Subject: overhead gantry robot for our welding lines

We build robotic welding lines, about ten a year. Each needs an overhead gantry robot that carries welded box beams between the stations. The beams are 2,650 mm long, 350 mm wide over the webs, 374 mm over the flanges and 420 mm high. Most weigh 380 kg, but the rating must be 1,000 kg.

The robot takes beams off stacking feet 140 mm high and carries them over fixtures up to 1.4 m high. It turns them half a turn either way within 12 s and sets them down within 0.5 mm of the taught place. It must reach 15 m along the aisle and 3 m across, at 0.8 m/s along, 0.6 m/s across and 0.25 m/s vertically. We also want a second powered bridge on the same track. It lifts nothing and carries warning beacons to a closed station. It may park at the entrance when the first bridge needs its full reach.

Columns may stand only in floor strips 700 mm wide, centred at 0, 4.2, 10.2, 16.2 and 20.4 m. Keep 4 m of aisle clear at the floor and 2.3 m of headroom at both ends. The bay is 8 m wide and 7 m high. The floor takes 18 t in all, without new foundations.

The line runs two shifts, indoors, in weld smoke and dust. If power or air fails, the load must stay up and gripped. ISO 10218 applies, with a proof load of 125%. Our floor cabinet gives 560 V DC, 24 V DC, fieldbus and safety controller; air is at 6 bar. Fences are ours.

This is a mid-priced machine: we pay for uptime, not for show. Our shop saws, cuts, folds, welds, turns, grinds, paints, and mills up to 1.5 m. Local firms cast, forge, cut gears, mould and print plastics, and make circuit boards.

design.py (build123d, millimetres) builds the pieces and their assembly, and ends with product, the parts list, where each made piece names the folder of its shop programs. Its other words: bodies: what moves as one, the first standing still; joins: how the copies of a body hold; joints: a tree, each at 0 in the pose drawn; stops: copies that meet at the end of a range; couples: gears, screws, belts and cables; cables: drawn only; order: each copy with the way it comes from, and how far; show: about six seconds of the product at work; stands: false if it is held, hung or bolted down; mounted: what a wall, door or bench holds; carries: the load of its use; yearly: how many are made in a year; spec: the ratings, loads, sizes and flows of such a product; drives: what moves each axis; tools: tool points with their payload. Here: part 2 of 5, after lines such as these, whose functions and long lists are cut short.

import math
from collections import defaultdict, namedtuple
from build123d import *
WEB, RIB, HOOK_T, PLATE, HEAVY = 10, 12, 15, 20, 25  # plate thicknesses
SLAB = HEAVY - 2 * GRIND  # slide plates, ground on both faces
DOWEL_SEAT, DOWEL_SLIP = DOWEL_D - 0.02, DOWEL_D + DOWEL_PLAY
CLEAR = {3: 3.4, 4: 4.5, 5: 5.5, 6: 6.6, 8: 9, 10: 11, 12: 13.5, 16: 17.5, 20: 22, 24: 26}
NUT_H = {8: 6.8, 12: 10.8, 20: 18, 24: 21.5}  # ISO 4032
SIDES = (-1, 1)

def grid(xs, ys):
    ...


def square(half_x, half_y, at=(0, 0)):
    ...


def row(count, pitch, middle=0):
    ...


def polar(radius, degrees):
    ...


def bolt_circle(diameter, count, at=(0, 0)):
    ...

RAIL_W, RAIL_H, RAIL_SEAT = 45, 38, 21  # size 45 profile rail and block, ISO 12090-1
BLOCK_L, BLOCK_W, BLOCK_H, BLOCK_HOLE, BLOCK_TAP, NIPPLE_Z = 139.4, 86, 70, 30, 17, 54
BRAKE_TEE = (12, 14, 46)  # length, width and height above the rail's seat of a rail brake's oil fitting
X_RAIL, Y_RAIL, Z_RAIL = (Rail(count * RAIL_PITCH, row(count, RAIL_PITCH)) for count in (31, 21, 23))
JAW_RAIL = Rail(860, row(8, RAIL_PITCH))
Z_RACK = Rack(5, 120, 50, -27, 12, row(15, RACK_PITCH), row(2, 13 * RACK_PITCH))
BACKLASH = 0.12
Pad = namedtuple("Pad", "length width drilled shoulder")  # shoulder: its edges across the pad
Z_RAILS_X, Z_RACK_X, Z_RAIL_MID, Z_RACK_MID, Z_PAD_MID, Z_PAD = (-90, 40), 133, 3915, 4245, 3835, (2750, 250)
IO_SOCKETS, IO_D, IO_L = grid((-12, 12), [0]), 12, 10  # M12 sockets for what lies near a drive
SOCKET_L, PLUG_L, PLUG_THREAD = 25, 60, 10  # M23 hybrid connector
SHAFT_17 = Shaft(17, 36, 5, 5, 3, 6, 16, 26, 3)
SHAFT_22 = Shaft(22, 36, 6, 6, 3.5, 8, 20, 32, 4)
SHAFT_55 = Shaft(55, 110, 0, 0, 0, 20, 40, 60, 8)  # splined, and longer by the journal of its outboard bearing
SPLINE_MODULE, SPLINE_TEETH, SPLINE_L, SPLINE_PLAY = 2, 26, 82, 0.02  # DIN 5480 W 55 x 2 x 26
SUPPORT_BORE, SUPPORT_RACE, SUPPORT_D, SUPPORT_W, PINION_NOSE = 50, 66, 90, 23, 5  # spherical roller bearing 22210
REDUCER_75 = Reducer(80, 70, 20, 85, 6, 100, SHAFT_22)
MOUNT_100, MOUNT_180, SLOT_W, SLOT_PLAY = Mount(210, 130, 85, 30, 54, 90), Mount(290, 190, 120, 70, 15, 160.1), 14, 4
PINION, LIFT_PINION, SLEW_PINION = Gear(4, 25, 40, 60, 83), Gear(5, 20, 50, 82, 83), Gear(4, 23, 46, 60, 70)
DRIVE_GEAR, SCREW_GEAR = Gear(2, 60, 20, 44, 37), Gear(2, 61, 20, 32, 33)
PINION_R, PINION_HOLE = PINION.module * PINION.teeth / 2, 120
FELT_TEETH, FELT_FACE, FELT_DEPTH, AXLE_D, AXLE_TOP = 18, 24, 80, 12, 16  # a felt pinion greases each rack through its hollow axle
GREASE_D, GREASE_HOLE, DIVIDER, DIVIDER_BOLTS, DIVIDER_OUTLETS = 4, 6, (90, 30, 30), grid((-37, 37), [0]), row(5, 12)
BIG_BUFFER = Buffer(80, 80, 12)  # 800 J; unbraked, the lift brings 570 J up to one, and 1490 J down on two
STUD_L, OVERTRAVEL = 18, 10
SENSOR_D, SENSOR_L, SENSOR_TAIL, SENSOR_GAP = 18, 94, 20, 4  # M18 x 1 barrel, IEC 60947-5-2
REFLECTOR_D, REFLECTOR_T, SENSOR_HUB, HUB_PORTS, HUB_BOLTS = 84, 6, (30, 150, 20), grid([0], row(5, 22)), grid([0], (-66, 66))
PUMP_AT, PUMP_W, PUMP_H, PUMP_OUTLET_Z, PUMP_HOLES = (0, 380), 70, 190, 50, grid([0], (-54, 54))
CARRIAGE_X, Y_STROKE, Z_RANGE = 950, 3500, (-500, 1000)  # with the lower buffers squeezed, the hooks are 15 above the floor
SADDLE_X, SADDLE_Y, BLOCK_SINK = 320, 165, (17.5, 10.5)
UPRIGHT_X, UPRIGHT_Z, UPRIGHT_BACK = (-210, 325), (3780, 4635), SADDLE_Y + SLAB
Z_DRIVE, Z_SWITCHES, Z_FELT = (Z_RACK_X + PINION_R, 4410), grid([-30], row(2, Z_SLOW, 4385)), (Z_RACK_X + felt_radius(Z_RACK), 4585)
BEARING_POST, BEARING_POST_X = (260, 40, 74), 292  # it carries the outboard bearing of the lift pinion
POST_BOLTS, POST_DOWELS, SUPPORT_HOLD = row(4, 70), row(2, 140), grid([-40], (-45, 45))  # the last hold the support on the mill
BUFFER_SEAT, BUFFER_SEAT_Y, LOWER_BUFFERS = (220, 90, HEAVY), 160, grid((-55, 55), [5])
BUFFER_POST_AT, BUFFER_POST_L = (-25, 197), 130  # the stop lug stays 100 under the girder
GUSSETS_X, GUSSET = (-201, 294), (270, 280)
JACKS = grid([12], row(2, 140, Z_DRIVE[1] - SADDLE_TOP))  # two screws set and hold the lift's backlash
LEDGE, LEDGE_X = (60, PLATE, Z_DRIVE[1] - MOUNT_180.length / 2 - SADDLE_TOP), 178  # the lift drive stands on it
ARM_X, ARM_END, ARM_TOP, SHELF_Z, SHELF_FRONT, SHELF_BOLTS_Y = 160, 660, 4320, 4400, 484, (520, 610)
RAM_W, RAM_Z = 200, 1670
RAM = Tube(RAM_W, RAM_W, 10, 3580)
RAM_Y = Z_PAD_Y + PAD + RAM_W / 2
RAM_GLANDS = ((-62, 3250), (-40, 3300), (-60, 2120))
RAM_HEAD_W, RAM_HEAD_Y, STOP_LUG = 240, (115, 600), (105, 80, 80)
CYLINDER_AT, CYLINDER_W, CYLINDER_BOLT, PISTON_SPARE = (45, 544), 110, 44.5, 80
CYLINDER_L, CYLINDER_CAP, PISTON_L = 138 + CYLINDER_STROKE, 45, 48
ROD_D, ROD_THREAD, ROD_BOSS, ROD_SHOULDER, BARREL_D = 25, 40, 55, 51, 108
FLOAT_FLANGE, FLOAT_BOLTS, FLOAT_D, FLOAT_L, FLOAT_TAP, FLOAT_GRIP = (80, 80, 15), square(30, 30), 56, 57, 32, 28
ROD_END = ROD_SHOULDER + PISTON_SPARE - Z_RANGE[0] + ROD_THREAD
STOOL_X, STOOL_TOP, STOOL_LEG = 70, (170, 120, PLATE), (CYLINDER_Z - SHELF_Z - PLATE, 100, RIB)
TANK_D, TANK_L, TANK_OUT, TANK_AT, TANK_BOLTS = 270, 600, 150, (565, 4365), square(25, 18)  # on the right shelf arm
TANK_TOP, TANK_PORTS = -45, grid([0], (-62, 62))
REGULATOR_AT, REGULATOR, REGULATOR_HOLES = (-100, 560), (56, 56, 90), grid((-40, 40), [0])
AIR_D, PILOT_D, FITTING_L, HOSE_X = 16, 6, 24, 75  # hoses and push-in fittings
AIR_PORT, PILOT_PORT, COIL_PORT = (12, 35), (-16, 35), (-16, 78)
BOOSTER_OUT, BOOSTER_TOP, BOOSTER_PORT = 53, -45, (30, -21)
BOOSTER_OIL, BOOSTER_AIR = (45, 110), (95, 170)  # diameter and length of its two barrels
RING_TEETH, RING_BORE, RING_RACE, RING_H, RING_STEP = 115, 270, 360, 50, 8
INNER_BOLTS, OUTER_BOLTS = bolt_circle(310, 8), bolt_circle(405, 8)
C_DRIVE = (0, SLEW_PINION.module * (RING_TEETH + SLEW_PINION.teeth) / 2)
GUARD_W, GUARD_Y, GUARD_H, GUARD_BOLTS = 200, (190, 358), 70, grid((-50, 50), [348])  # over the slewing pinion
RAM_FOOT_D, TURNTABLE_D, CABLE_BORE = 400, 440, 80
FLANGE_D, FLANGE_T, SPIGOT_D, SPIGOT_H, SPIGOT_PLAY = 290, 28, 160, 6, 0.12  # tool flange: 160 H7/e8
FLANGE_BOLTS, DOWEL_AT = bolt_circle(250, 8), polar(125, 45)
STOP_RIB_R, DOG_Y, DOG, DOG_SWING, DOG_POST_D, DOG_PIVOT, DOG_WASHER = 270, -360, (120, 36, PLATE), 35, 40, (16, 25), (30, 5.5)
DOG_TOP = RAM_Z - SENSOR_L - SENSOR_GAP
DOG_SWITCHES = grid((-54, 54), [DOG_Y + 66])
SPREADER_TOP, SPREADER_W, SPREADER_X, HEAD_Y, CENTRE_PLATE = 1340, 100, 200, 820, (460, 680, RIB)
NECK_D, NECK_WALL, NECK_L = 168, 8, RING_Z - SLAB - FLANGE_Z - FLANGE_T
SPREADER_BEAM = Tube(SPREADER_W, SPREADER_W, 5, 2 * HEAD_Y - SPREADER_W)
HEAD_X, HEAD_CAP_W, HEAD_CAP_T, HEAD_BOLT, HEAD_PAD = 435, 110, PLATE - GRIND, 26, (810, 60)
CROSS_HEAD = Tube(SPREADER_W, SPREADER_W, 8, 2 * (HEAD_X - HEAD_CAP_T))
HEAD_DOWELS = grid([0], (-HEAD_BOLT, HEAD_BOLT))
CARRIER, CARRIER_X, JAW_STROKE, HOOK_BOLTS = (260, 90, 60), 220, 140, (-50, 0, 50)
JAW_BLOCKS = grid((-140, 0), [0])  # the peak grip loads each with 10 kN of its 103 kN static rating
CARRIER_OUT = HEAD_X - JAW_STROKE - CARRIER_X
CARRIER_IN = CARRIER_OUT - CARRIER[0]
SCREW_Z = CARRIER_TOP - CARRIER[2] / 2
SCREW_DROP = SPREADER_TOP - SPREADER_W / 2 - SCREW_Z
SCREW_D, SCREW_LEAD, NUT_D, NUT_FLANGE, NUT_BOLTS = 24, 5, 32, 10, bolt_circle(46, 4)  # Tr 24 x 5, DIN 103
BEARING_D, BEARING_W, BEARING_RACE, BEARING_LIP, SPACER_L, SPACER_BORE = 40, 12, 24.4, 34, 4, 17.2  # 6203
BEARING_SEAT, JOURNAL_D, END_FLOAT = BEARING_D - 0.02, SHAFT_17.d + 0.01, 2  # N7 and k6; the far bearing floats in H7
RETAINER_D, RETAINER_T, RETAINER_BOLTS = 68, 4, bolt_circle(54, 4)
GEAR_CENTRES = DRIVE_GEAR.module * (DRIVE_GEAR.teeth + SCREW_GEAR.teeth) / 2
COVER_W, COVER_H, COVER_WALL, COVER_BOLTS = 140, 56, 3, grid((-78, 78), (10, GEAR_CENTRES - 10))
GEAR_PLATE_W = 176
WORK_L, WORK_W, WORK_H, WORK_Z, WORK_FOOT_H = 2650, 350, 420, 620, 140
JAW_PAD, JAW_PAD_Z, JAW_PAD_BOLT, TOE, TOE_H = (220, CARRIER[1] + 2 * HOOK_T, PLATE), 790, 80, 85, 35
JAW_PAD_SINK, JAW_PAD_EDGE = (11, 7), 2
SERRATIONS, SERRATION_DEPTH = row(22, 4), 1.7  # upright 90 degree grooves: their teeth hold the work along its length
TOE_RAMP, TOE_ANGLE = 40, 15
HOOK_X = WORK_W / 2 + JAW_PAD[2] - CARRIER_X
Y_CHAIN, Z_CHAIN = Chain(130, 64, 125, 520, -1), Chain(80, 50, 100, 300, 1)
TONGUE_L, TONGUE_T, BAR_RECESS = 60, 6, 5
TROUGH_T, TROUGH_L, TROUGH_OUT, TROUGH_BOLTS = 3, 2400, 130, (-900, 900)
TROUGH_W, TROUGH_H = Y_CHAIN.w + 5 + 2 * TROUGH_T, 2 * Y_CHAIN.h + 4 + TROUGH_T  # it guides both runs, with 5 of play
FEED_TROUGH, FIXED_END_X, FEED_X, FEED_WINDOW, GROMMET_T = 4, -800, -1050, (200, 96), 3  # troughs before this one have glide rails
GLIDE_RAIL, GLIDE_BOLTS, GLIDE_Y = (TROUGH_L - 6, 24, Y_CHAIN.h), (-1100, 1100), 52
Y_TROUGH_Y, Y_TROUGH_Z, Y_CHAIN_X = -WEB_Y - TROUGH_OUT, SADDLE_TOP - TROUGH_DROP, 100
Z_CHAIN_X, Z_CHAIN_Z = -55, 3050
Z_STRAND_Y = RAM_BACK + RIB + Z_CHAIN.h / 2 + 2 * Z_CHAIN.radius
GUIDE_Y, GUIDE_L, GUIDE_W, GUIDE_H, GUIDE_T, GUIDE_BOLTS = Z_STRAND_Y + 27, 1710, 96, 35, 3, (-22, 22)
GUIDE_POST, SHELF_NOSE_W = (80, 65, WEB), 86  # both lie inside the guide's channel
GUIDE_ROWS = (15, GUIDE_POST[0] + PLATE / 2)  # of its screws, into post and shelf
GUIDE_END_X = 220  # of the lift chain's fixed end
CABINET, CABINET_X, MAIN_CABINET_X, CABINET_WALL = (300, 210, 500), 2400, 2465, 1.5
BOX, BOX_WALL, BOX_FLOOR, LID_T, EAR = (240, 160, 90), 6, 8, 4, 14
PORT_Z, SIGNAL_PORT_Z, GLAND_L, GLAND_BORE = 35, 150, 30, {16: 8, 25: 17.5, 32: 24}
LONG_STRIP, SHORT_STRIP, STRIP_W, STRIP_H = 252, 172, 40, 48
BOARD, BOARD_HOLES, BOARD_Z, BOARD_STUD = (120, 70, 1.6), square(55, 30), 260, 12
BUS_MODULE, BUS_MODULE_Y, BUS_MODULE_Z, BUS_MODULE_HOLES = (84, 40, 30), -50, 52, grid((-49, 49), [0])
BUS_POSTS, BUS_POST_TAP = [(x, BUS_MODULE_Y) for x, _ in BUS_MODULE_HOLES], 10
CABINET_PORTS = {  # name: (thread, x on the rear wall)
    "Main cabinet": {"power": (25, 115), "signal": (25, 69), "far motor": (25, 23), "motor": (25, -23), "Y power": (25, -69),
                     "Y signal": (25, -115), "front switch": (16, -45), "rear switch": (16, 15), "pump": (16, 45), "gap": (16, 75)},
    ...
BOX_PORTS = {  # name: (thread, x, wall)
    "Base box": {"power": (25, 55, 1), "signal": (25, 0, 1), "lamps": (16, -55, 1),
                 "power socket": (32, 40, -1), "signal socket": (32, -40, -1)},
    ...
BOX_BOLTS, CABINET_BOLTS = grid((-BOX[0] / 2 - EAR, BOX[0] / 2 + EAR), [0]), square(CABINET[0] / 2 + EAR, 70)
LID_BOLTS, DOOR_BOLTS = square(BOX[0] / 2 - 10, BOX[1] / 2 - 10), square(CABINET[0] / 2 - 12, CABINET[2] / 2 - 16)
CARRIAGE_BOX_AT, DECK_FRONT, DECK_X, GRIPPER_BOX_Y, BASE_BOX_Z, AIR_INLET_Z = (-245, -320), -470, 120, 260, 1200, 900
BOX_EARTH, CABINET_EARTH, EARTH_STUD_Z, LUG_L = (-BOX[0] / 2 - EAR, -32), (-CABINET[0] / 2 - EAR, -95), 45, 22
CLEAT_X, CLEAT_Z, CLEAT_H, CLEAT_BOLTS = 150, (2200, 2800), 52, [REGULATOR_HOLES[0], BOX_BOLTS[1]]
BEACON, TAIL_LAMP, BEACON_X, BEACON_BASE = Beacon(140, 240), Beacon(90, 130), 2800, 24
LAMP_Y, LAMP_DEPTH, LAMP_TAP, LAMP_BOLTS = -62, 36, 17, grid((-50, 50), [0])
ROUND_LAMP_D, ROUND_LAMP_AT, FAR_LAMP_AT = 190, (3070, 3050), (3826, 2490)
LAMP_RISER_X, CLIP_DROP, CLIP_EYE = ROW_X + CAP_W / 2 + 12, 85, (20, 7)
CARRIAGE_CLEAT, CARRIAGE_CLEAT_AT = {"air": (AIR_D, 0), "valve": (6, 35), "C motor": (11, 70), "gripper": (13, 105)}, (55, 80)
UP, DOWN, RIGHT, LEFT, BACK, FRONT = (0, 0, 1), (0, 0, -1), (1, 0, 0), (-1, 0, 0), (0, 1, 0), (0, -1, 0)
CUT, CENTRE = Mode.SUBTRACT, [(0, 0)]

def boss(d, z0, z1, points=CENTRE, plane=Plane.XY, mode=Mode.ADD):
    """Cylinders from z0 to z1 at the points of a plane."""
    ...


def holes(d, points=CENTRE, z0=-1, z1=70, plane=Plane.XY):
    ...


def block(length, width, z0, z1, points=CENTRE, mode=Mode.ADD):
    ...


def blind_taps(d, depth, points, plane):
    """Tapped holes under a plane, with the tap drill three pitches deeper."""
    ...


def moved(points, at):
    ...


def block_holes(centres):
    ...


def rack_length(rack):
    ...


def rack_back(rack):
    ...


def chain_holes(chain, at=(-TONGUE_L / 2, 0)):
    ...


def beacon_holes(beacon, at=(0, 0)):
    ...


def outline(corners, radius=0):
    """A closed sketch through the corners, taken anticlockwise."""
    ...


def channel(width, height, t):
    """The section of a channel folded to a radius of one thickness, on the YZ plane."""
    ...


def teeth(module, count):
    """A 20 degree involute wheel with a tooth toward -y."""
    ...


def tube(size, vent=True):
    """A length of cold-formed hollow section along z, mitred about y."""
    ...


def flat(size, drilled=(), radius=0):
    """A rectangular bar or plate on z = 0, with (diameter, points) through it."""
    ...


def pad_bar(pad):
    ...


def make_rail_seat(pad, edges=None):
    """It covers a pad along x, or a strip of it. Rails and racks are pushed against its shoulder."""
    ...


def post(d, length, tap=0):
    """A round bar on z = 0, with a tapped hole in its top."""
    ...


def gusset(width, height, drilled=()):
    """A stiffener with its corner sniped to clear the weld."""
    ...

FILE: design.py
def support_holes(heights):
    return grid([BEARING_POST_X - Z_DRIVE[0]], heights)


def make_pinion_support():
    """Its bearing takes three quarters of the tooth force, and leaves the reducer 10 kN at the peak."""
    with BuildPart() as p:
        nose, foot, a, b = SUPPORT_D / 2 + 10, BEARING_POST_X - Z_DRIVE[0], BEARING_POST[1] / 2, BEARING_POST[0] / 2
        half = [(-nose, -nose), (foot - a, -b), (foot + a, -b)]
        extrude(outline([*half, *((x, -y) for x, y in reversed(half))], 12), HEAVY)
        holes(SUPPORT_D)
        chamfer(p.edges(Select.LAST).filter_by(GeomType.CIRCLE).sort_by(Axis.Z)[-1], 1)
        holes(CLEAR[16], support_holes(POST_BOLTS))
        holes(DOWEL_SLIP, support_holes(POST_DOWELS))
        holes(CLEAR[6], SUPPORT_HOLD)
    return p.part


def make_buffer_seat():
    return flat(BUFFER_SEAT, [(BIG_BUFFER.stud, LOWER_BUFFERS)])


def make_buffer_post():
    return post(BIG_BUFFER.d, BUFFER_POST_L, BIG_BUFFER.stud)


def make_gusset():
    return gusset(*GUSSET, [(6, moved([(y, x) for x, y in CLEAT_BOLTS], CARRIAGE_CLEAT_AT))])


def make_jacking_gusset():
    return gusset(*GUSSET, [(10, JACKS)])


def make_ledge():
    return flat(LEDGE)


def make_deck():
    with BuildPart() as p:
        extrude(outline([(-SADDLE_X, DECK_FRONT), (-130, DECK_FRONT), (DECK_X, Y_TROUGH_Y - TROUGH_W / 2),
                         (DECK_X, -SADDLE_Y), (-SADDLE_X, -SADDLE_Y)]), WEB)
        holes(6, moved([(-y, x) for x, y in [*BOX_BOLTS, BOX_EARTH]], CARRIAGE_BOX_AT))
        holes(8, moved(chain_holes(Y_CHAIN), (Y_CHAIN_X, Y_TROUGH_Y)))
    return p.part


def make_shelf_arm():
    """It is also the rib that backs the upright down to its lower blocks, and it dips under the lift pinion."""
    with BuildPart() as p:
        root, heel, neck = UPRIGHT_BACK, UPRIGHT_Z[0] + 20 - SHELF_Z, ARM_TOP - SHELF_Z
        tip = ARM_END - root
        extrude(outline([(0, heel), (50, heel), (220, -220), (tip, -80), (tip, 0), (230, 0), (170, neck), (0, neck)]), PLATE)
        blind_taps(10, 20, [(y - root, 0) for y in SHELF_BOLTS_Y], Plane((0, 0, PLATE / 2), RIGHT, BACK))
        holes(8, moved(TANK_BOLTS, (TANK_AT[0] - root, TANK_AT[1] - SHELF_Z)))
    return p.part


def make_shelf():
    with BuildPart() as p:
        a, left, right = ARM_X + 20, Z_CHAIN_X - SHELF_NOSE_W / 2, Z_CHAIN_X + SHELF_NOSE_W / 2
        extrude(outline([(-a, SHELF_FRONT), (a, SHELF_FRONT), (a, ARM_END), (right, ARM_END), (right, GUIDE_Y),
                         (left, GUIDE_Y), (left, ARM_END), (-a, ARM_END)], 10), PLATE)
        with BuildSketch(), Locations((Z_CHAIN_X, Z_STRAND_Y - 6)):
            RectangleRounded(SHELF_NOSE_W - 2 * PLATE, 34, 10)
        extrude(amount=PLATE, mode=CUT)
        with BuildSketch(), Locations((CYLINDER_AT[0], CYLINDER_AT[1] - 20)):
            RectangleRounded(CYLINDER_W + 4, CYLINDER_W + 44, 10)
        extrude(amount=PLATE, mode=CUT)
        holes(CLEAR[10], grid((-ARM_X, ARM_X), SHELF_BOLTS_Y))
        holes(6, moved([(y, x) for x, y in REGULATOR_HOLES], REGULATOR_AT))
        blind_taps(6, 12, grid(GUIDE_BOLTS, [0]), Plane((Z_CHAIN_X, GUIDE_Y, PLATE / 2), RIGHT, BACK))
    return p.part


def make_stool_leg():
    return flat(STOOL_LEG)


def make_stool_top():
    return flat(STOOL_TOP, [(ROD_BOSS + 1, CENTRE), (CLEAR[10], square(CYLINDER_BOLT, CYLINDER_BOLT))], 10)


def make_guide_post():
    return flat(GUIDE_POST, [(6, grid([GUIDE_ROWS[0] - GUIDE_POST[0] / 2], GUIDE_BOLTS))])


def make_chain_guide():
    with BuildPart() as p:
        extrude(channel(GUIDE_W, GUIDE_H, GUIDE_T), GUIDE_L)
        holes(CLEAR[6], grid(GUIDE_ROWS, GUIDE_BOLTS))
        holes(CLEAR[8], moved(chain_holes(Z_CHAIN), (GUIDE_END_X, 0)))
    return p.part


def make_ram():
    with BuildPart() as p:
        add(tube(RAM, vent=False))
        holes(25, moved(RAM_GLANDS, (0, -RAM_Z)), 0, -RAM_W, Plane.XZ)
    return p.part


def z_pad(s=1):
    """x points down the ram. Each rail has its own strip of seat; flags and stop lug stand between the two."""
    rack_at, left, right = (Z_PAD_MID - Z_RACK_MID, Z_RACK_X + Z_RACK.hole_y), *Z_RAILS_X
    taps = moved(grid(Z_RAIL.holes, Z_RAILS_X), (Z_PAD_MID - Z_RAIL_MID, 0)) + moved(grid(Z_RACK.holes, [0]), rack_at)
    shoulder = (right + RAIL_W / 2, Z_RACK_X + rack_back(Z_RACK)) if s > 0 else (-Z_PAD[1] / 2, left - RAIL_W / 2)
    return Pad(*Z_PAD, [(12, taps), (DOWEL_SEAT, moved(grid(Z_RACK.dowels, [0]), rack_at))], shoulder)


def make_ram_pad():
    return pad_bar(z_pad())


def make_ram_seat(s):
    return make_rail_seat(z_pad(s), sorted((Z_RAILS_X[s > 0] - s * RAIL_W / 2, s * Z_PAD[1] / 2)))


def make_ram_head():
    with BuildPart() as p:
        block(RAM_HEAD_W, RAM_HEAD_Y[1] - RAM_HEAD_Y[0], 0, HEAVY, [(0, sum(RAM_HEAD_Y) / 2 - RAM_Y)])
        fillet(p.edges().filter_by(Axis.Z), 40)
        rod = (CYLINDER_AT[0], CYLINDER_AT[1] - RAM_Y)
        holes(FLOAT_D + 6, [rod])
        holes(8, moved(FLOAT_BOLTS, rod))
    return p.part


def make_ram_foot():
    with BuildPart() as p:
        with BuildSketch():
            Circle(RAM_FOOT_D / 2)
            RectangleRounded(MOUNT_100.length + 20, C_DRIVE[1] + 85, 20, align=(Align.CENTER, Align.MIN))
            RectangleRounded(250, 35 - DOG_Y, 40, align=(Align.CENTER, Align.MAX))
        extrude(amount=SLAB)
        holes(CABLE_BORE)
        holes(CLEAR[12], INNER_BOLTS)
        holes(PINION_HOLE, [C_DRIVE])
        holes(12, square(MOUNT_100.slot_x, MOUNT_100.slot_y, C_DRIVE))
        holes(6, GUARD_BOLTS)
        holes(SENSOR_D, DOG_SWITCHES)
    return p.part


def make_pinion_guard():
    """It hangs under the ram's foot and stops 4 short of the ring's teeth."""
    with BuildPart() as p:
        depth, middle = GUARD_Y[1] - GUARD_Y[0], (0, sum(GUARD_Y) / 2)
        with BuildSketch(), Locations(middle):
            RectangleRounded(GUARD_W, depth, 30)
        extrude(amount=GUARD_H)
        with BuildSketch(Plane.XY.offset(COVER_WALL)), Locations(middle):
            RectangleRounded(GUARD_W - 2 * COVER_WALL, depth - 2 * COVER_WALL, 30 - COVER_WALL)
        extrude(amount=GUARD_H, mode=CUT)
        boss(16, 0, GUARD_H, GUARD_BOLTS)
        holes(CLEAR[6], GUARD_BOLTS)
        holes(SLEW_PINION.module * (RING_TEETH + 2) + 8)
    return p.part


def make_dog_post():
    return post(DOG_POST_D, RAM_Z - SLAB - DOG_TOP, 12)


def make_dog_stop():
    return post(DOG_POST_D, RAM_Z - SLAB - DOG_TOP + DOG[2])


def make_stop_dog():
    with BuildPart() as p:
        with BuildSketch(), Locations((0, DOG[0] / 2)):
            SlotCenterToCenter(DOG[0], DOG[1], rotation=90)
        extrude(amount=DOG[2])
        holes(DOG_PIVOT[0])
    return p.part


def make_stop_lug():
    return flat(STOP_LUG)


def make_chain_pad():
    return flat((TONGUE_L, Z_CHAIN.w, RIB), [(8, chain_holes(Z_CHAIN, (0, 0)))])


# ================================================================ hub and gripper
def make_turntable():
    with BuildPart() as p:
        boss(TURNTABLE_D, 0, SLAB)
        holes(CABLE_BORE)
        holes(CLEAR[12], OUTER_BOLTS)
    return p.part


def make_neck():
    with BuildPart() as p:
        boss(NECK_D, 0, NECK_L)
        holes(NECK_D - 2 * NECK_WALL, z1=NECK_L)
    return p.part


def make_hub_rib():
    with BuildPart() as p:
        extrude(outline([(10, 0), (50, 0), (100, NECK_L), (10, NECK_L), (0, NECK_L - 10), (0, 10)]), WEB)
    return p.part


def make_stop_rib():
    with BuildPart() as p:
        nose = STOP_RIB_R - NECK_D / 2
        extrude(outline([(10, 0), (50, 0), (nose, NECK_L - 40), (nose, NECK_L), (10, NECK_L), (0, NECK_L - 10), (0, 10)]), PLATE)
    return p.part


def make_tool_flange():
    with BuildPart() as p:
        bore, recess, rim, depth = CABLE_BORE / 2, SPIGOT_D / 2, FLANGE_D / 2, SPIGOT_H + 1
        section = [(bore, depth), (recess, depth), (recess, 1), (recess + 1, 0), (rim - 1, 0), (rim, 1),
                   (rim, FLANGE_T - 1), (rim - 1, FLANGE_T), (bore, FLANGE_T)]
        revolve(Plane.XZ * outline(section), Axis.Z)
        holes(16, FLANGE_BOLTS)
        holes(DOWEL_SLIP, [DOWEL_AT])
    return p.part


def make_gripper_flange():
    with BuildPart() as p:
        bore, spigot, rim, top = CABLE_BORE / 2, (SPIGOT_D - SPIGOT_PLAY) / 2, FLANGE_D / 2, PLATE + SPIGOT_H
        section = [(bore, 0), (rim - 1, 0), (rim, 1), (rim, PLATE - 1), (rim - 1, PLATE), (spigot, PLATE),
                   (spigot, top - 1), (spigot - 1, top), (bore, top)]
        revolve(Plane.XZ * outline(section), Axis.Z)
        holes(CLEAR[16], FLANGE_BOLTS)
        holes(DOWEL_SEAT, [DOWEL_AT])
    return p.part


def make_centre_plate():
    taps = [(x, GRIPPER_BOX_Y - y) for x, y in [*BOX_BOLTS, BOX_EARTH]]
    return flat(CENTRE_PLATE, [(CABLE_BORE, CENTRE), (CLEAR[16], FLANGE_BOLTS), (6, taps), (SENSOR_D, [(0, -GRIPPER_BOX_Y)])], 20)


def make_spreader_beam():
    return tube(SPREADER_BEAM)


def make_cross_head():
    return tube(CROSS_HEAD)


def make_head_cap():
    return flat((HEAD_CAP_W, HEAD_CAP_W, HEAD_CAP_T), [(10, square(HEAD_BOLT, HEAD_BOLT)), (DOWEL_SEAT, HEAD_DOWELS)], 12)


def jaw_rail_pad():
    return Pad(*HEAD_PAD, [(12, grid(JAW_RAIL.holes, [0]))], (RAIL_W / 2, HEAD_PAD[1] / 2))


def make_head_pad():
    return pad_bar(jaw_rail_pad())


def bearing_seat(d, depth, face):
    """The seat of a 6203 under a face, with its lip and lead-in, and the holes for the head cap's screws and dowels."""
    holes(BEARING_LIP)
    holes(d, CENTRE, 0, -depth, face)
    with Locations(face.offset(-0.25)):
        Cone(d / 2, d / 2 + 0.5, 0.5, mode=CUT)
    holes(CLEAR[10], square(HEAD_BOLT, HEAD_BOLT, (-SCREW_DROP, 0)))
    holes(DOWEL_SLIP, moved(HEAD_DOWELS, (-SCREW_DROP, 0)))


def make_bearing_plate():
    with BuildPart() as p:
        a = HEAD_CAP_W / 2
        extrude(outline([(-SCREW_DROP - a, -a), (45, -a), (45, a), (-SCREW_DROP - a, a)], 12), PLATE)
        bearing_seat(BEARING_D, BEARING_W + 2 * END_FLOAT, Plane.XY.offset(PLATE))
    return p.part


def make_gear_plate():
    with BuildPart() as p:
        a, b, c, reducer = HEAD_CAP_W / 2, GEAR_PLATE_W / 2, COVER_W / 2 + 2, (0, GEAR_CENTRES)
        extrude(outline([(-SCREW_DROP - a, -a), (-b, -c), (b, -c), (b, GEAR_CENTRES + c), (-b, GEAR_CENTRES + c),
                         (-SCREW_DROP - a, a)], 12), PLATE)
        holes(REDUCER_75.pilot, [reducer])
        chamfer(p.edges(Select.LAST).filter_by(GeomType.CIRCLE).sort_by(Axis.Z)[-1], 1)
        bearing_seat(BEARING_SEAT, BEARING_W, Plane.YX)
        holes(CLEAR[REDUCER_75.bolt], bolt_circle(REDUCER_75.circle, 4, reducer))
        holes(5, COVER_BOLTS + RETAINER_BOLTS)
    return p.part


def make_bearing_retainer():
    with BuildPart() as p:
        add(make_ring(BEARING_LIP + 1, RETAINER_D, RETAINER_T))
        holes(CLEAR[5], RETAINER_BOLTS)
    return p.part


def make_gear_cover():
    with BuildPart() as p:
        with BuildSketch(), Locations((0, GEAR_CENTRES / 2)):
            SlotCenterToCenter(GEAR_CENTRES, COVER_W, rotation=90)
        extrude(amount=-COVER_H)
        fillet(p.edges().group_by(Axis.Z)[0], 4)
        with BuildSketch(), Locations(*{(0, y) for _, y in COVER_BOLTS}):
            SlotOverall(GEAR_PLATE_W - 2, 18)
        extrude(amount=-6)
        with BuildSketch(), Locations((0, GEAR_CENTRES / 2)):
            SlotCenterToCenter(GEAR_CENTRES, COVER_W - 2 * COVER_WALL, rotation=90)
        extrude(amount=COVER_WALL - COVER_H, mode=CUT)
        holes(CLEAR[5], COVER_BOLTS, -COVER_H)
    return p.part


def keyway_top(shaft):
    return shaft.d / 2 + shaft.key_h - shaft.key_depth + 0.3


def make_gear(gear, shaft):
    """The hub's face is at z = 0 and the teeth lie below it; the keyway points to +x."""
    with BuildPart() as p:
        extrude(Plane.XY.offset(-gear.length) * teeth(gear.module, gear.teeth), gear.face, dir=UP)
        boss(gear.hub, gear.face - gear.length, 0)
        holes(shaft.d, z0=-gear.length)
        block(keyway_top(shaft), shaft.key_w, -gear.length, 0, [(keyway_top(shaft) / 2, 0)], CUT)
        if gear.length > shaft.length + 10:
            holes(shaft.washer + 2, z0=-gear.length, z1=-shaft.length - 1)
    return p.part


def spline(play=0):
    """The involute flanks are drawn straight"""
    tip = SHAFT_55.d / 2 - 0.1 * SPLINE_MODULE + play
    root, step = tip - SPLINE_MODULE, 360 / SPLINE_TEETH
    tooth = ((root, -0.42), (tip, -0.1), (tip, 0.1), (root, 0.42))
    return outline([polar(r, (k + part) * step) for k in range(SPLINE_TEETH) for r, part in tooth])


def make_lift_pinion():
    """Its nose bears on the inner ring of the outboard bearing."""
    gear = LIFT_PINION
    with BuildPart() as p:
        extrude(Plane.XY.offset(-gear.length) * teeth(gear.module, gear.teeth), gear.face, dir=UP)
        boss(gear.hub, gear.face - gear.length, 0)
        boss(SUPPORT_RACE - 4, -gear.length - PINION_NOSE, 0)
        extrude(spline(SPLINE_PLAY), -gear.length - PINION_NOSE, mode=CUT)
    return p.part


def make_drive_gear():
    return make_gear(DRIVE_GEAR, SHAFT_22)


def make_screw_gear():
    return make_gear(SCREW_GEAR, SHAFT_17)


def make_gear_spacer():
    return make_ring(SPACER_BORE, SCREW_D, SPACER_L)


def make_jaw_carrier():
    with BuildPart() as p:
        length, width, height = CARRIER
        block(length, width, -height / 2, height / 2, [(CARRIER_IN + length / 2, 0)])
        holes(CLEAR[10], block_holes(JAW_BLOCKS), -height, height)
        holes(NUT_D + 0.5, CENTRE, -length, length, Plane.YZ)
        blind_taps(5, 13, NUT_BOLTS, Plane((CARRIER_IN, 0, 0), BACK, LEFT))
        for s in SIDES:
            blind_taps(12, 18, grid(HOOK_BOLTS, [0]), Plane((0, s * width / 2, 0), RIGHT, (0, s, 0)))
    return p.part


def make_hook():
    with BuildPart() as p:
        a, b, toe = CARRIER_OUT - 5, CARRIER[2] / 2 - 4, WORK_Z - SCREW_Z
        tip, drop = HOOK_X - TOE, TOE_RAMP * math.tan(math.radians(TOE_ANGLE))
        with BuildSketch() as s:
            Polygon((-a, b), (-a, -b), (HOOK_X, -b - 14), (HOOK_X, toe), (tip + TOE_RAMP, toe), (tip, toe - drop), (tip, toe - 28),
                    (HOOK_X, toe - TOE_H), (HOOK_X + 50, toe - TOE_H), (a, -b), (a, b), align=None)
            fillet(s.vertices(), 8)
        extrude(amount=HOOK_T)
        holes(CLEAR[12], grid(HOOK_BOLTS, [0]))
        blind_taps(6, 15, grid((-JAW_PAD_BOLT, JAW_PAD_BOLT), [0]), Plane((HOOK_X, JAW_PAD_Z - SCREW_Z, HOOK_T / 2), BACK, LEFT))
    return p.part


def jaw_pad_holes():
    return square(JAW_PAD_BOLT, (CARRIER[1] + HOOK_T) / 2)


def make_jaw_pad():
    with BuildPart() as p:
        block(JAW_PAD[0], JAW_PAD[1], 0, JAW_PAD[2])
        chamfer(p.edges().group_by(Axis.Z)[-1], JAW_PAD_EDGE)
        with BuildSketch(Plane.YZ), Locations(*grid(SERRATIONS, [JAW_PAD[2]])):
            RegularPolygon(SERRATION_DEPTH, 4)
        extrude(amount=JAW_PAD[0], both=True, mode=CUT)
        holes(CLEAR[6], jaw_pad_holes())
        holes(JAW_PAD_SINK[0], jaw_pad_holes(), JAW_PAD[2] - JAW_PAD_SINK[1])
    return p.part


def make_signal_board():
    return flat(BOARD, [(3.2, BOARD_HOLES)])


# ================================================================ bought: fasteners
def hexagon(across, z0, z1, mode=Mode.ADD):
    corners = [polar(across / math.sqrt(3), 60 * k) for k in range(6)]
    extrude(Plane.XY.offset(z0) * outline(corners), z1 - z0, mode=mode)


def make_screw(d, length):
    """ISO 4762."""
    head, key = {3: (5.5, 2.5), 4: (7, 3), 5: (8.5, 4), 6: (10, 5), 8: (13, 6), 10: (16, 8), 12: (18, 10), 16: (24, 14), 20: (30, 17)}[d]
    with BuildPart() as p:
        boss(head, 0, d)
        boss(d, -length, 0)
        hexagon(key, 0.45 * d, d, CUT)
    return p.part


def make_button_screw():
    """ISO 7380 M6 x 10."""
    with BuildPart() as p:
        boss(10.5, 0, 3.3)
        fillet(p.edges().sort_by(Axis.Z)[-1], 2.6)
        boss(6, -10, 0)
        hexagon(4, 1.2, 3.3, CUT)
    return p.part


def make_nut(d, height=None):
    with BuildPart() as p:
        hexagon(max(13, 1.5 * d), 0, height or NUT_H[d])
        holes(d)
    return p.part


def make_ring(bore, outside, height):
    with BuildPart() as p:
        boss(outside, 0, height)
        holes(bore)
    return p.part


def make_end_washer(shaft):
    return make_ring(CLEAR[shaft.screw], shaft.washer, shaft.washer_t)


def make_pin(d, end):
    with BuildPart() as p:
        boss(d, 0, end)
        chamfer(p.edges().filter_by(GeomType.CIRCLE), 0.6)
    return p.part


def make_shoulder_screw():
    """ISO 7379; its shoulder bears on z = 0."""
    d, length = DOG_PIVOT
    with BuildPart() as p:
        boss(12, -STUD_L, 0)
        boss(d - 0.05, 0, length)  # f9
        boss(24, length, length + 11)
        hexagon(8, length + 5, length + 11, CUT)
    return p.part


# ================================================================ bought: guides, racks and drives
def rail_section(play=0):
    a, top = RAIL_W / 2 + play, RAIL_H + play
    half = [(a, 0), (a, 12), (a - 6, 18), (a - 6, 23), (a, 29), (a, top - 3), (a - 3, top)]
    return Plane.YZ * outline([*half, *((-y, z) for y, z in reversed(half))])


def make_rail(rail):
    with BuildPart() as p:
        extrude(rail_section(), rail.length / 2, both=True)
        holes(14, grid(rail.holes, [0]))
        holes(20, grid(rail.holes, [0]), RAIL_SEAT)
    return p.part


def make_guide_block():
    with BuildPart() as p:
        block(97, BLOCK_W, 9.5, BLOCK_H)
        block(BLOCK_L, BLOCK_W - 3, 10.5, BLOCK_H - 8)  # ball returns, wipers and scrapers
        extrude(rail_section(0.04), BLOCK_L, both=True, mode=CUT)
        holes(10, block_holes(CENTRE), BLOCK_H - BLOCK_TAP, BLOCK_H)
    return p.part

def make_rail_brake():
    with BuildPart() as p:
        block(100, BLOCK_W, 9.5, BLOCK_H)
        boss(26, 50, 90, grid((-28, 28), [52]), Plane.YZ)  # spring packs
        block(*BRAKE_TEE[:2], BRAKE_TEE[2] - 10, BRAKE_TEE[2] + 10, [(0, -(BLOCK_W + BRAKE_TEE[1]) / 2)])
        extrude(rail_section(0.1), BLOCK_L, both=True, mode=CUT)
        holes(10, block_holes(CENTRE), BLOCK_H - BLOCK_TAP, BLOCK_H)
    return p.part


def make_rack(rack):
    """The pitch line is the x axis, the teeth point to +y, and both ends lie in the middle of a gap."""
    m, end, slope = rack.module, rack_length(rack) / 2, math.tan(math.radians(20))
    half, root, back = (math.pi * m - BACKLASH) / 4, -1.25 * m, rack_back(rack)
    tooth = [(half - root * slope, root), (half - m * slope, m), (m * slope - half, m), (root * slope - half, root)]
    flanks = [(middle + x, y) for middle in reversed(row(rack.teeth, math.pi * m)) for x, y in tooth]
    with BuildPart() as p:
        extrude(outline([(-end, root), (-end, back), (end, back), (end, root), *flanks]), rack.face)
        holes(rack.bolt + 2, grid(rack.holes, [rack.hole_y]))
        holes(1.5 * rack.bolt + 3, grid(rack.holes, [rack.hole_y]), rack.face - rack.bolt - 1)
        if rack.dowels:
            holes(DOWEL_SLIP, grid(rack.dowels, [rack.hole_y]))
    return p.part


def make_felt_pinion(rack):
    with BuildPart() as p:
        extrude(Plane.XY.offset(-FELT_DEPTH) * teeth(rack.module, FELT_TEETH), FELT_FACE, dir=UP)
        holes(AXLE_D + 0.2, z0=-FELT_DEPTH)
    return p.part


def make_felt_axle():
    """z = 0 is the top of the plate that it is screwed into."""
    with BuildPart() as p:
        boss(AXLE_D, -FELT_DEPTH - 3, AXLE_TOP)
        boss(30, -FELT_DEPTH - 3, -FELT_DEPTH - 0.2)
        hexagon(24, FELT_FACE - FELT_DEPTH + 0.2, -SLAB)
        holes(GREASE_D, z0=FELT_FACE / 2 - FELT_DEPTH)
    return p.part


def servo_section(servo):
    """Square, with the corners scalloped for the flange screws and their driver."""
    with BuildSketch() as s:
        Rectangle(servo.flange, servo.flange)
        with Locations(*bolt_circle(servo.circle + 4.2 * servo.bolt, 4)):
            RectangleRounded(5.2 * servo.bolt, 5.2 * servo.bolt, 1.1 * servo.bolt, mode=CUT)
    return s.sketch


def make_stator(servo):
    with BuildPart() as p:
        with BuildSketch():
            RectangleRounded(servo.flange, servo.flange, servo.bolt)
        extrude(amount=1.5 * servo.bolt)
        extrude(servo_section(servo), servo.stator)
        boss(servo.pilot - 0.03, -servo.pilot_h, 0)
        holes(CLEAR[servo.bolt], bolt_circle(servo.circle, 4))
        holes(servo.shaft + 0.1, z0=-servo.pilot_h, z1=servo.stator)
        holes(servo.flange / 2 + 2, z0=20, z1=servo.stator - 15)
    return p.part


def make_rotor(servo):
    with BuildPart() as p:
        middle, end = servo.stator + servo.brake / 2, servo.stator + servo.brake
        boss(servo.shaft, -servo.shaft_l, end + 8)
        block(5, 6, -servo.shaft_l, -servo.pilot_h - 4, [(servo.shaft / 2, 0)])  # its key
        boss(servo.flange / 2, 20.1, servo.stator - 15.1)  # magnets
        boss(0.55 * servo.flange, middle - 4, middle + 4)  # brake disc
        boss(0.4 * servo.flange, end + 8, end + 10)  # code disc
    return p.part


def make_brake(servo):
    with BuildPart() as p:
        extrude(servo_section(servo), servo.brake)
        holes(servo.shaft + 1, z1=servo.brake)
        holes(0.55 * servo.flange + 2, z0=servo.brake / 2 - 4.3, z1=servo.brake / 2 + 4.3)
    return p.part


def make_encoder(servo):
    with BuildPart() as p:
        boss(0.75 * servo.flange, 0, servo.encoder)
        chamfer(p.edges().sort_by(Axis.Z)[-1], 5)
        holes(0.4 * servo.flange + 4, z1=12)
    return p.part


def make_servo_drive(servo):
    """The motor's own inverter, in a finned housing over the encoder."""
    with BuildPart() as p:
        extrude(servo_section(servo), servo.drive)
        wall, at = servo.flange / 2, [(0, servo.drive / 2)]
        block(servo.flange / 6, 4, 8, servo.drive, grid((-wall, wall), row(servo.flange // 20, 9)), CUT)
        boss(28, -wall, PLUG_THREAD - SOCKET_L - wall, at, Plane.XZ)
        boss(23, -wall, -SOCKET_L - wall, at, Plane.XZ)
        boss(IO_D, servo.drive, servo.drive + IO_L, IO_SOCKETS)
        holes(0.75 * servo.flange, z1=servo.encoder)
    return p.part


def make_motor_plug():
    with BuildPart() as p:
        boss(28, 0, PLUG_L - 16)
        hexagon(22, PLUG_L - 16, PLUG_L)
        holes(23, z1=PLUG_THREAD)
    return p.part


def make_reducer_case(drive):
    servo, r = drive.servo, drive.reducer
    tip = r.length - servo.shaft_l
    with BuildPart() as p:
        block(r.body, r.body, 0, 3 * r.bolt)
        block(servo.flange, servo.flange, r.length - 3 * servo.bolt, r.length)
        fillet(p.edges().filter_by(Axis.Z), 6)
        boss(r.body - 4, 0, r.length - 3 * servo.bolt)
        boss(r.pilot - 0.03, 2 - r.shoulder, 0)
        chamfer(p.edges().sort_by(Axis.Z)[0], 1)
        holes(r.shaft.d + 8.1, z0=-r.shoulder, z1=10)
        holes(0.7 * r.body + 2, z0=10, z1=tip - 24)
        holes(servo.shaft + 1, z0=10, z1=tip)
        holes(servo.shaft + 27, z0=tip - 19.1, z1=tip - 14)
        holes(servo.shaft + 18.1, z0=tip - 15, z1=r.length)
        holes(servo.pilot, z0=r.length - servo.pilot_h - 1, z1=r.length)
        holes(r.bolt, bolt_circle(r.circle, 4), 0, 2.2 * r.bolt)
        holes(servo.bolt, bolt_circle(servo.circle, 4), r.length - 2.2 * servo.bolt, r.length)
    return p.part


def make_reducer_input(drive):
    """The sun shaft with its keyed hub; z = 0 is the motor's flange."""
    servo = drive.servo
    with BuildPart() as p:
        boss(servo.shaft + 18, -servo.shaft_l - 15, -servo.pilot_h - 2)
        boss(servo.shaft + 26, -servo.shaft_l - 19, -servo.shaft_l - 14.1)  # its bearing
        boss(servo.shaft, -servo.shaft_l - 40, -servo.shaft_l - 18)  # sun wheel
        holes(servo.shaft, z0=-servo.shaft_l - 1)
        block(5.4, 6, -servo.shaft_l - 1, 0, [(servo.shaft / 2, 0)], CUT)
    return p.part


def make_key(shaft):
    """DIN 6885 A, lying as in a shaft whose shoulder is at z = 0."""
    with BuildPart() as p:
        with BuildSketch(Plane.YZ.offset(shaft.d / 2 - shaft.key_depth)), Locations((0, -shaft.length / 2)):
            SlotOverall(key_length(shaft), shaft.key_w, rotation=90)
        extrude(amount=shaft.key_h)
    return p.part


def key_length(shaft):
    return {36: 28, 58: 50}[shaft.length]


def shaft_end(shaft, z):
    """A keyed or splined shaft end below z, with its tapped centre hole."""
    if shaft.key_w:
        boss(shaft.d, z - shaft.length, z)
        add(Pos(0, 0, z) * make_key(shaft), mode=CUT)
    else:
        extrude(Plane.XY.offset(z) * spline(), -SPLINE_L)
        boss(SUPPORT_BORE + 0.01, z - shaft.length, z)  # k6
    holes(shaft.screw, z0=z - shaft.length, z1=z - shaft.length + shaft.screw_l)


def make_reducer_output(drive):
    r = drive.reducer
    with BuildPart() as p:
        boss(0.7 * r.body, 10.1, r.length - drive.servo.shaft_l - 24.1)  # planet carriers
        boss(r.shaft.d + 8, -r.shoulder, 11)
        holes(drive.servo.shaft + 0.2, z0=r.length - drive.servo.shaft_l - 41, z1=r.length)
        shaft_end(r.shaft, -r.shoulder)
    return p.part


def make_support_ring(mode):
    """The inner ring, with its rollers, lies within a sphere; the outer ring lies round it."""
    with BuildPart() as p:
        add(make_ring(SUPPORT_BORE, SUPPORT_D, SUPPORT_W))
        with Locations((0, 0, SUPPORT_W / 2)):
            Sphere(math.hypot(SUPPORT_RACE, SUPPORT_W) / 2 + 0.05 * (mode == CUT), mode=mode)
    return p.part


def raceway(play):
    r = RING_RACE / 2 + play
    return [(r, 0), (r, 21), (r + 8, 29), (r, 37), (r, RING_H + RING_STEP)]


def make_slewing_inner_ring():
    with BuildPart() as p:
        revolve(Plane.XZ * outline([(RING_BORE / 2, 0), *raceway(0), (RING_BORE / 2, RING_H + RING_STEP)]), Axis.Z)
        split(bisect_by=Plane.XY.offset(RING_STEP))
        holes(12, INNER_BOLTS, RING_H + RING_STEP - 26)
    return p.part


def make_slewing_gear_ring():
    with BuildPart() as p:
        extrude(teeth(SLEW_PINION.module, RING_TEETH), RING_H, dir=UP)
        revolve(Plane.XZ * outline([(0, 0), *raceway(0.1), (0, RING_H + RING_STEP)]), Axis.Z, mode=CUT)
        holes(12, OUTER_BOLTS, 0, 26)
    return p.part


def make_lead_screw():
    """Right-handed on one half and left-handed on the other; the driven end points to -z."""
    with BuildPart() as p:
        boss(SCREW_D, BEARING_W - HEAD_X - PLATE, HEAD_X + END_FLOAT)
        boss(JOURNAL_D, -HEAD_X - PLATE, HEAD_X + END_FLOAT + BEARING_W + 2)
        shaft_end(SHAFT_17, -HEAD_X - PLATE)
    return p.part


def make_lead_nut():
    with BuildPart() as p:
        boss(NUT_D, -40, 0)
        boss(57, 0, NUT_FLANGE)
        holes(SCREW_D + 0.1, z0=-40)
        holes(CLEAR[5], NUT_BOLTS)
    return p.part


def make_buffer(buffer):
    with BuildPart() as p:
        boss(buffer.d, 0, buffer.length)
        chamfer(p.edges().sort_by(Axis.Z)[-1], buffer.d / 8)
        boss(buffer.stud, -STUD_L, 0)
    return p.part


def make_cylinder_barrel():
    with BuildPart() as p:
        block(CYLINDER_W, CYLINDER_W, -CYLINDER_CAP, 0)
        block(CYLINDER_W, CYLINDER_W, -CYLINDER_L, CYLINDER_CAP - CYLINDER_L)
        fillet(p.edges().filter_by(Axis.Z), 8)
        boss(BARREL_D, -CYLINDER_L, 0)
        block(HOSE_X, 24, 10 - CYLINDER_L, 34 - CYLINDER_L, [(HOSE_X / 2 + 12, 0)])
        boss(22, 22 - CYLINDER_L, 54 - CYLINDER_L, [(HOSE_X, 0)])  # elbow for the air under the piston
        boss(22, 0, -CYLINDER_W / 2 - 1, [(0, -22)], Plane.XZ)  # the room above the piston breathes through a sintered plug
        boss(ROD_BOSS, 0, 38)
        holes(100, z0=CYLINDER_CAP - CYLINDER_L, z1=-CYLINDER_CAP)
        holes(ROD_D + 0.1, z0=-CYLINDER_CAP)
        holes(10, square(CYLINDER_BOLT, CYLINDER_BOLT), -20, 0)
    return p.part


def make_cylinder_rod():
    with BuildPart() as p:
        piston = CYLINDER_CAP + PISTON_SPARE - CYLINDER_L - Z_RANGE[0]
        boss(99.8, piston, piston + PISTON_L)
        boss(ROD_D, piston, ROD_END - ROD_THREAD)
        boss(20, ROD_END - ROD_THREAD, ROD_END)
    return p.part


def make_floating_joint():
    """Its flange bears on z = 0; the ball in its case is left off"""
    with BuildPart() as p:
        add(flat(FLOAT_FLANGE, [(CLEAR[8], FLOAT_BOLTS)], 6))
        boss(FLOAT_D, -35, 0)
        hexagon(30, -FLOAT_L, 0)
        holes(20, z0=-FLOAT_L, z1=FLOAT_TAP - FLOAT_L)
    return p.part


def make_air_inlet():
    """Air passes along y, between two fittings."""
    with BuildPart() as p:
        reach = REGULATOR[1] / 2 + FITTING_L
        block(REGULATOR[0], REGULATOR[1], 0, REGULATOR[2] - 30)
        boss(36, 0, REGULATOR[2])
        boss(24, -reach, reach, [AIR_PORT], Plane.XZ)
        block(100, 30, 0, LID_T)
        holes(CLEAR[6], REGULATOR_HOLES)
    return p.part


def make_regulator():
    """The outlet has an elbow toward +x; the rail brakes' valve sits on the inlet side, toward +y."""
    with BuildPart() as p:
        side = REGULATOR[1] / 2
        add(make_air_inlet())
        block(44, FITTING_L, AIR_PORT[1] - 13, AIR_PORT[1] + 13, [(AIR_PORT[0] + 8, -side - FITTING_L / 2)])
        block(22, FITTING_L, 20, REGULATOR[2], [(PILOT_PORT[0], side + FITTING_L / 2 - 8)])
        boss(12, -side, -side - FITTING_L, [PILOT_PORT, COIL_PORT], Plane.XZ)  # its fitting and the plug of its coil
    return p.part


def make_air_receiver():
    """It stands upright about z, with its bracket toward -x and the middle of the screws at z = 0."""
    bottom, face = TANK_TOP - TANK_L, Plane((-TANK_OUT, 0, 0), BACK, RIGHT)
    with BuildPart() as p:
        boss(TANK_D, bottom, TANK_TOP)
        fillet(p.edges().filter_by(GeomType.CIRCLE), 55)
        offset(p.part, -3, mode=CUT)
        block(6, 80, TANK_TOP - 260, 32, [(3 - TANK_OUT, 0)])
        block(TANK_OUT - TANK_D / 2 + 2, 40, TANK_TOP - 260, TANK_TOP - 60, [(1 - (TANK_OUT + TANK_D / 2) / 2, 0)])
        holes(CLEAR[8], TANK_BOLTS, -1, 7, face)
        boss(24, TANK_TOP - 1, TANK_TOP + FITTING_L, TANK_PORTS)
        boss(26, TANK_TOP - 1, TANK_TOP + 60, [(40, 0)])  # safety valve
        boss(18, bottom - 25, bottom + 1)  # drain
    return p.part


def make_brake_booster():
    """It hangs oil end up about z, with its bracket toward +x and the middle of the screws at z = 0."""
    waist = BOOSTER_TOP - BOOSTER_OIL[1]
    bottom = waist - BOOSTER_AIR[1]
    with BuildPart() as p:
        boss(BOOSTER_AIR[0], bottom, waist)
        boss(BOOSTER_OIL[0], waist, BOOSTER_TOP)
        boss(12, waist, waist + FITTING_L, [BOOSTER_PORT])
        boss(14, BOOSTER_TOP, BOOSTER_TOP + FITTING_L)
        block(6, 80, bottom, 32, [(BOOSTER_OUT - 3, 0)])
        block(12, 40, bottom, waist, [(BOOSTER_OUT - 6, 0)])
        holes(CLEAR[8], TANK_BOLTS, -1, 7, Plane((BOOSTER_OUT, 0, 0), BACK, LEFT))
    return p.part


def make_hose_tie():
    with BuildPart() as p:
        boss(BARREL_D + 3, 0, 9)
        block(HOSE_X, 12, 0, 9, [(HOSE_X / 2, 0)])
        boss(AIR_D + 3, 0, 9, [(HOSE_X, 0)])
        holes(BARREL_D)
        holes(AIR_D, [(HOSE_X, 0)])
    return p.part


def make_grease_pump():
    with BuildPart() as p:
        block(PUMP_W, 128, 0, LID_T)
        block(PUMP_W, PUMP_W, 0, 80)
        boss(PUMP_W - 4, 80, PUMP_H)
        holes(CLEAR[6], PUMP_HOLES)
    return p.part


def make_grease_divider():
    return flat(DIVIDER, [(CLEAR[6], DIVIDER_BOLTS)])


# ================================================================ bought: electrical parts
def make_chain(chain):
    count, axis = round(chain.run / (0.6 * chain.radius)), chain.h / 2 + chain.turn * chain.radius
    pins = [Pos(x, chain.h / 2) for x in row(count, (chain.run - chain.h / 2) / (count - 1), (chain.run + chain.h / 2) / 2)]
    pins += [Pos(chain.run, axis) * Rot(0, 0, chain.turn * 36 * k) * Pos(0, -chain.turn * chain.radius)
             for k in range(1, 6 if chain.turn > 0 else 4)]
    with BuildPart() as p:
        with BuildSketch(Plane.XZ.offset(chain.w / 2 - 8), Plane.XZ.offset(-chain.w / 2)):
            with Locations((chain.run, axis)):
                Circle(chain.radius + 0.35 * chain.h)
                Circle(chain.radius - 0.35 * chain.h, mode=CUT)
                Rectangle(2 * chain.radius, 4 * chain.radius, align=(Align.MAX, Align.CENTER), mode=CUT)
            if chain.turn < 0:
                with Locations((chain.run, chain.h + 6 - 2 * chain.radius)):
                    Rectangle(4 * chain.radius, chain.radius, align=(Align.CENTER, Align.MAX), mode=CUT)
            with Locations((chain.run / 2, chain.h / 2)):
                Rectangle(chain.run, 0.7 * chain.h)
            Rectangle(chain.h / 2, chain.h, align=Align.MIN)
            with Locations(*pins):
                Rectangle(0.8 * chain.h, chain.h)
        extrude(amount=8)
        with BuildSketch(Plane.XZ), Locations(*[pin * Pos(0, s * (chain.h / 2 - BAR_RECESS - 2.5)) for pin in pins for s in SIDES]):
            Rectangle(20, 5)  # cross bars
        extrude(amount=chain.w / 2 - 8, both=True)
        block(TONGUE_L + 5, chain.w, 0, TONGUE_T, [((5 - TONGUE_L) / 2, 0)])
        holes(CLEAR[8], chain_holes(chain))
    return p.part


def make_fixed_end(chain, lanes):
    """The chain's other end link. Its clamp grips each cable, given by diameter and lane."""
    with BuildPart() as p:
        block(chain.h / 2, chain.w - 2, 0, chain.h, [(chain.h / 4, 0)])
        block(TONGUE_L, chain.w - 2, 0, TONGUE_T, [(-TONGUE_L / 2, 0)])
        holes(CLEAR[8], chain_holes(chain))
        for d, y in lanes:
            holes(d, [(-chain.turn * y, chain.h / 2)], plane=Plane.YZ)
    return p.part


def make_glide_rail():
    """The chain's side plate glides on its +y edge."""
    length, width, height = GLIDE_RAIL
    with BuildPart() as p:
        block(length, width, 0, height, [(0, 3)])
        chamfer(p.edges().filter_by(Axis.X).group_by(Axis.Z)[0] + p.edges().filter_by(Axis.Y).group_by(Axis.Z)[-1], TROUGH_T)
        block(length, width, 10, height - 8, [(0, -1)], CUT)
        holes(6, grid(GLIDE_BOLTS, [0]), z1=10)
    return p.part


def make_grommet():
    (length, width), t = FEED_WINDOW, GROMMET_T
    with BuildPart() as p:
        with BuildSketch(Plane.XY.offset(-t)):
            RectangleRounded(length, width, 15)
        extrude(amount=TROUGH_T + t)
        with BuildSketch(Plane.XY.offset(TROUGH_T)):
            RectangleRounded(length + 4 * t, width + 4 * t, 15 + 2 * t)
        extrude(amount=t)
        with BuildSketch(Plane.XY.offset(-t)):
            RectangleRounded(length - 2 * t, width - 2 * t, 15 - t)
        extrude(amount=TROUGH_T + 2 * t, mode=CUT)
    return p.part


def make_sensor_hub():
    with BuildPart() as p:
        add(flat(SENSOR_HUB, [(CLEAR[6], HUB_BOLTS)], 6))
        boss(IO_D, 0, SENSOR_HUB[2] + IO_L, HUB_PORTS)
    return p.part


def cabinet_port(port):
    thread, x = port
    return Plane((x, CABINET[1] / 2, PORT_Z if thread > 16 else SIGNAL_PORT_Z), RIGHT, BACK)


def box_port(port):
    _, x, wall = port
    return Plane((x, wall * BOX[1] / 2, PORT_Z), RIGHT, (0, wall, 0))


def strip_holes(length):
    return grid((-length / 2 - 6, length / 2 + 6), [0])


DOOR_PLANE = Plane((0, -CABINET[1] / 2, CABINET[2] / 2), RIGHT, FRONT)
BOARD_PLANE = Plane((0, CABINET[1] / 2 - CABINET_WALL - BOARD_STUD, BOARD_Z), RIGHT, FRONT)
BUTTON_PLANE = Plane((BOX[0] / 2, 0, 66), BACK, RIGHT)


def earth_stud(spot):
    """It passes through the end wall, above the spot where the steelwork is bonded."""
    boss(10, spot[0] + EAR - 6, spot[0] + EAR + 14, [(spot[1], EARTH_STUD_Z)], Plane.YZ)


def bus_posts():
    boss(8, 0, BUS_MODULE_Z, BUS_POSTS)
    holes(4, BUS_POSTS, BUS_MODULE_Z - BUS_POST_TAP, BUS_MODULE_Z)


def make_bus_module():
    with BuildPart() as p:
        length, width, height = BUS_MODULE
        block(length, width, 0, height)
        block(length + 28, 20, 0, LID_T)
        holes(CLEAR[4], BUS_MODULE_HOLES)
    return p.part


def make_earth_lug():
    with BuildPart() as p:
        boss(12, 0, 1)
        block(6, LUG_L, 0, 1, [(0, -LUG_L / 2)])
        block(6, 10, 0, 6, [(0, 5 - LUG_L)])
        holes(6.4)
    return p.part


def make_cable_cleat(bores):
    with BuildPart() as p:
        (left, _), (right, _) = CLEAT_BOLTS
        block(right - left + 24, 30, 0, CLEAT_H, [((left + right) / 2, 0)])
        holes(CLEAR[6], CLEAT_BOLTS)
        for d, x in bores:
            holes(d, [(x, PORT_Z)], -20, 20, Plane.XZ)
    return p.part


def make_cable_clip():
    with BuildPart() as p:
        block(CLIP_EYE[0] + 14, 14, 0, 3, [(CLIP_EYE[0] / 2, 0)])
        block(14, 14, 0, 2 * CLIP_EYE[1], [(CLIP_EYE[0], 0)])
        holes(CLEAR[6])
        holes(6, [CLIP_EYE], -10, 10, Plane.XZ)
    return p.part


def make_cabinet(name):
    (w, d, h), t = CABINET, CABINET_WALL
    with BuildPart() as p:
        block(w, d, 0, h)
        block(w - 2 * t, d, LID_T, h - t, [(0, -t)], CUT)
        block(w + 4 * EAR, d - 40, 0, LID_T)
        block(w - 2 * t, STRIP_W, 0, BOX_FLOOR)
        block(w, BOX_WALL, 0, SIGNAL_PORT_Z + 25, [(0, (d - BOX_WALL) / 2)])  # gland plate
        boss(22, -14, 0, DOOR_BOLTS, DOOR_PLANE)
        boss(7, -BOARD_STUD, 0, BOARD_HOLES, BOARD_PLANE)
        earth_stud(CABINET_EARTH)
        bus_posts()
        holes(5, DOOR_BOLTS, -14, 0, DOOR_PLANE)
        holes(3, BOARD_HOLES, -9, 0, BOARD_PLANE)
        holes(4, strip_holes(LONG_STRIP), 1, BOX_FLOOR)
        holes(CLEAR[6], CABINET_BOLTS)
        for port in CABINET_PORTS[name].values():
            holes(port[0], CENTRE, -BOX_WALL, 0, cabinet_port(port))
    return p.part


def make_cabinet_door():
    with BuildPart() as p:
        block(CABINET[0], CABINET[2] - 2, 0, 2)
        boss(24, 0, 8, [(-30, 140)])  # lock
        holes(CLEAR[5], DOOR_BOLTS)
    return p.part


def make_box(name):
    w, d, h = BOX
    with BuildPart() as p:
        block(w, d, 0, h)
        fillet(p.edges().filter_by(Axis.Z), 6)
        block(w - 2 * BOX_WALL, d - 2 * BOX_WALL, BOX_FLOOR, h, mode=CUT)
        block(w + 4 * EAR, 40, 0, LID_T)
        block(14, 14, 0, h, LID_BOLTS)
        earth_stud(BOX_EARTH)
        bus_posts()
        holes(5, LID_BOLTS, h - 14, h)
        holes(4, strip_holes(SHORT_STRIP), 1, BOX_FLOOR)
        holes(CLEAR[6], BOX_BOLTS)
        for port in BOX_PORTS[name].values():
            holes(port[0], CENTRE, -BOX_WALL, 0, box_port(port))
        if name == "Base box":
            holes(22, CENTRE, -BOX_WALL, 0, BUTTON_PLANE)
    return p.part


def make_box_lid():
    return flat((BOX[0], BOX[1], LID_T), [(CLEAR[5], LID_BOLTS)], 6)


def make_strip(length):
    with BuildPart() as p:
        block(length, STRIP_W, 0, STRIP_H)
        block(length + 24, 20, 0, LID_T)
        block(1, STRIP_W, STRIP_H - 8, STRIP_H, grid(row(length // 12 - 1, 12), [0]), CUT)
        holes(CLEAR[4], strip_holes(length))
    return p.part


def make_gland(thread):
    with BuildPart() as p:
        hexagon(thread + 4, 0, 6)
        boss(thread + 2, 6, GLAND_L)
        chamfer(p.edges().sort_by(Axis.Z)[-1], 3)
        boss(thread, -8, 0)
        holes(GLAND_BORE[thread], z0=-8)
    return p.part


def make_base_socket():
    with BuildPart() as p:
        hexagon(42, 0, 8)
        boss(40, 8, 45)
        boss(32, -8, 0)
        holes(33, z0=20)
        block(4, 4, 20, 45, [(16, 0)])  # the key that turns the plug the right way
    return p.part


def make_stop_button():
    with BuildPart() as p:
        boss(40, 22, 36)
        fillet(p.edges().sort_by(Axis.Z)[-1], 8)
        boss(30, 0, 22)
        boss(22, -24, 0)
    return p.part


def make_sensor(reach):
    """Its lock nut bears on z = 0."""
    with BuildPart() as p:
        boss(SENSOR_D, -reach, SENSOR_L + SENSOR_TAIL - reach)
        hexagon(24, 0, 4)
    return p.part


def make_beacon_base(beacon):
    with BuildPart() as p:
        boss(beacon.d + 36, 0, LID_T)
        boss(beacon.d, 0, BEACON_BASE)
        holes(CLEAR[6], beacon_holes(beacon))
    return p.part


def make_beacon_lens(beacon):
    with BuildPart() as p:
        boss(beacon.d, BEACON_BASE, beacon.h)
        fillet(p.edges().sort_by(Axis.Z)[-1], 12)
        holes(beacon.d - 8, z1=beacon.h - 8)
    return p.part


def make_bar_lamp(size):
    with BuildPart() as p:
        with BuildSketch():
            RectangleRounded(*size, 20)
        extrude(amount=LAMP_DEPTH)
        holes(6, LAMP_BOLTS, 0, LAMP_TAP)
    return p.part


def make_bar_lens(size):
    with BuildPart() as p:
        with BuildSketch(Plane.XY.offset(LAMP_DEPTH)):
            RectangleRounded(size[0] - 20, size[1] - 20, 20)
        extrude(amount=12)
        fillet(p.edges().group_by(Axis.Z)[-1], 8)
    return p.part


def make_round_lamp():
    with BuildPart() as p:
        boss(ROUND_LAMP_D, 0, LAMP_DEPTH)
        holes(6, LAMP_BOLTS, 0, LAMP_TAP)
    return p.part


def make_round_lens():
    with BuildPart() as p:
        boss(ROUND_LAMP_D - 45, LAMP_DEPTH, LAMP_DEPTH + 20)
        fillet(p.edges().sort_by(Axis.Z)[-1], 16)
    return p.part
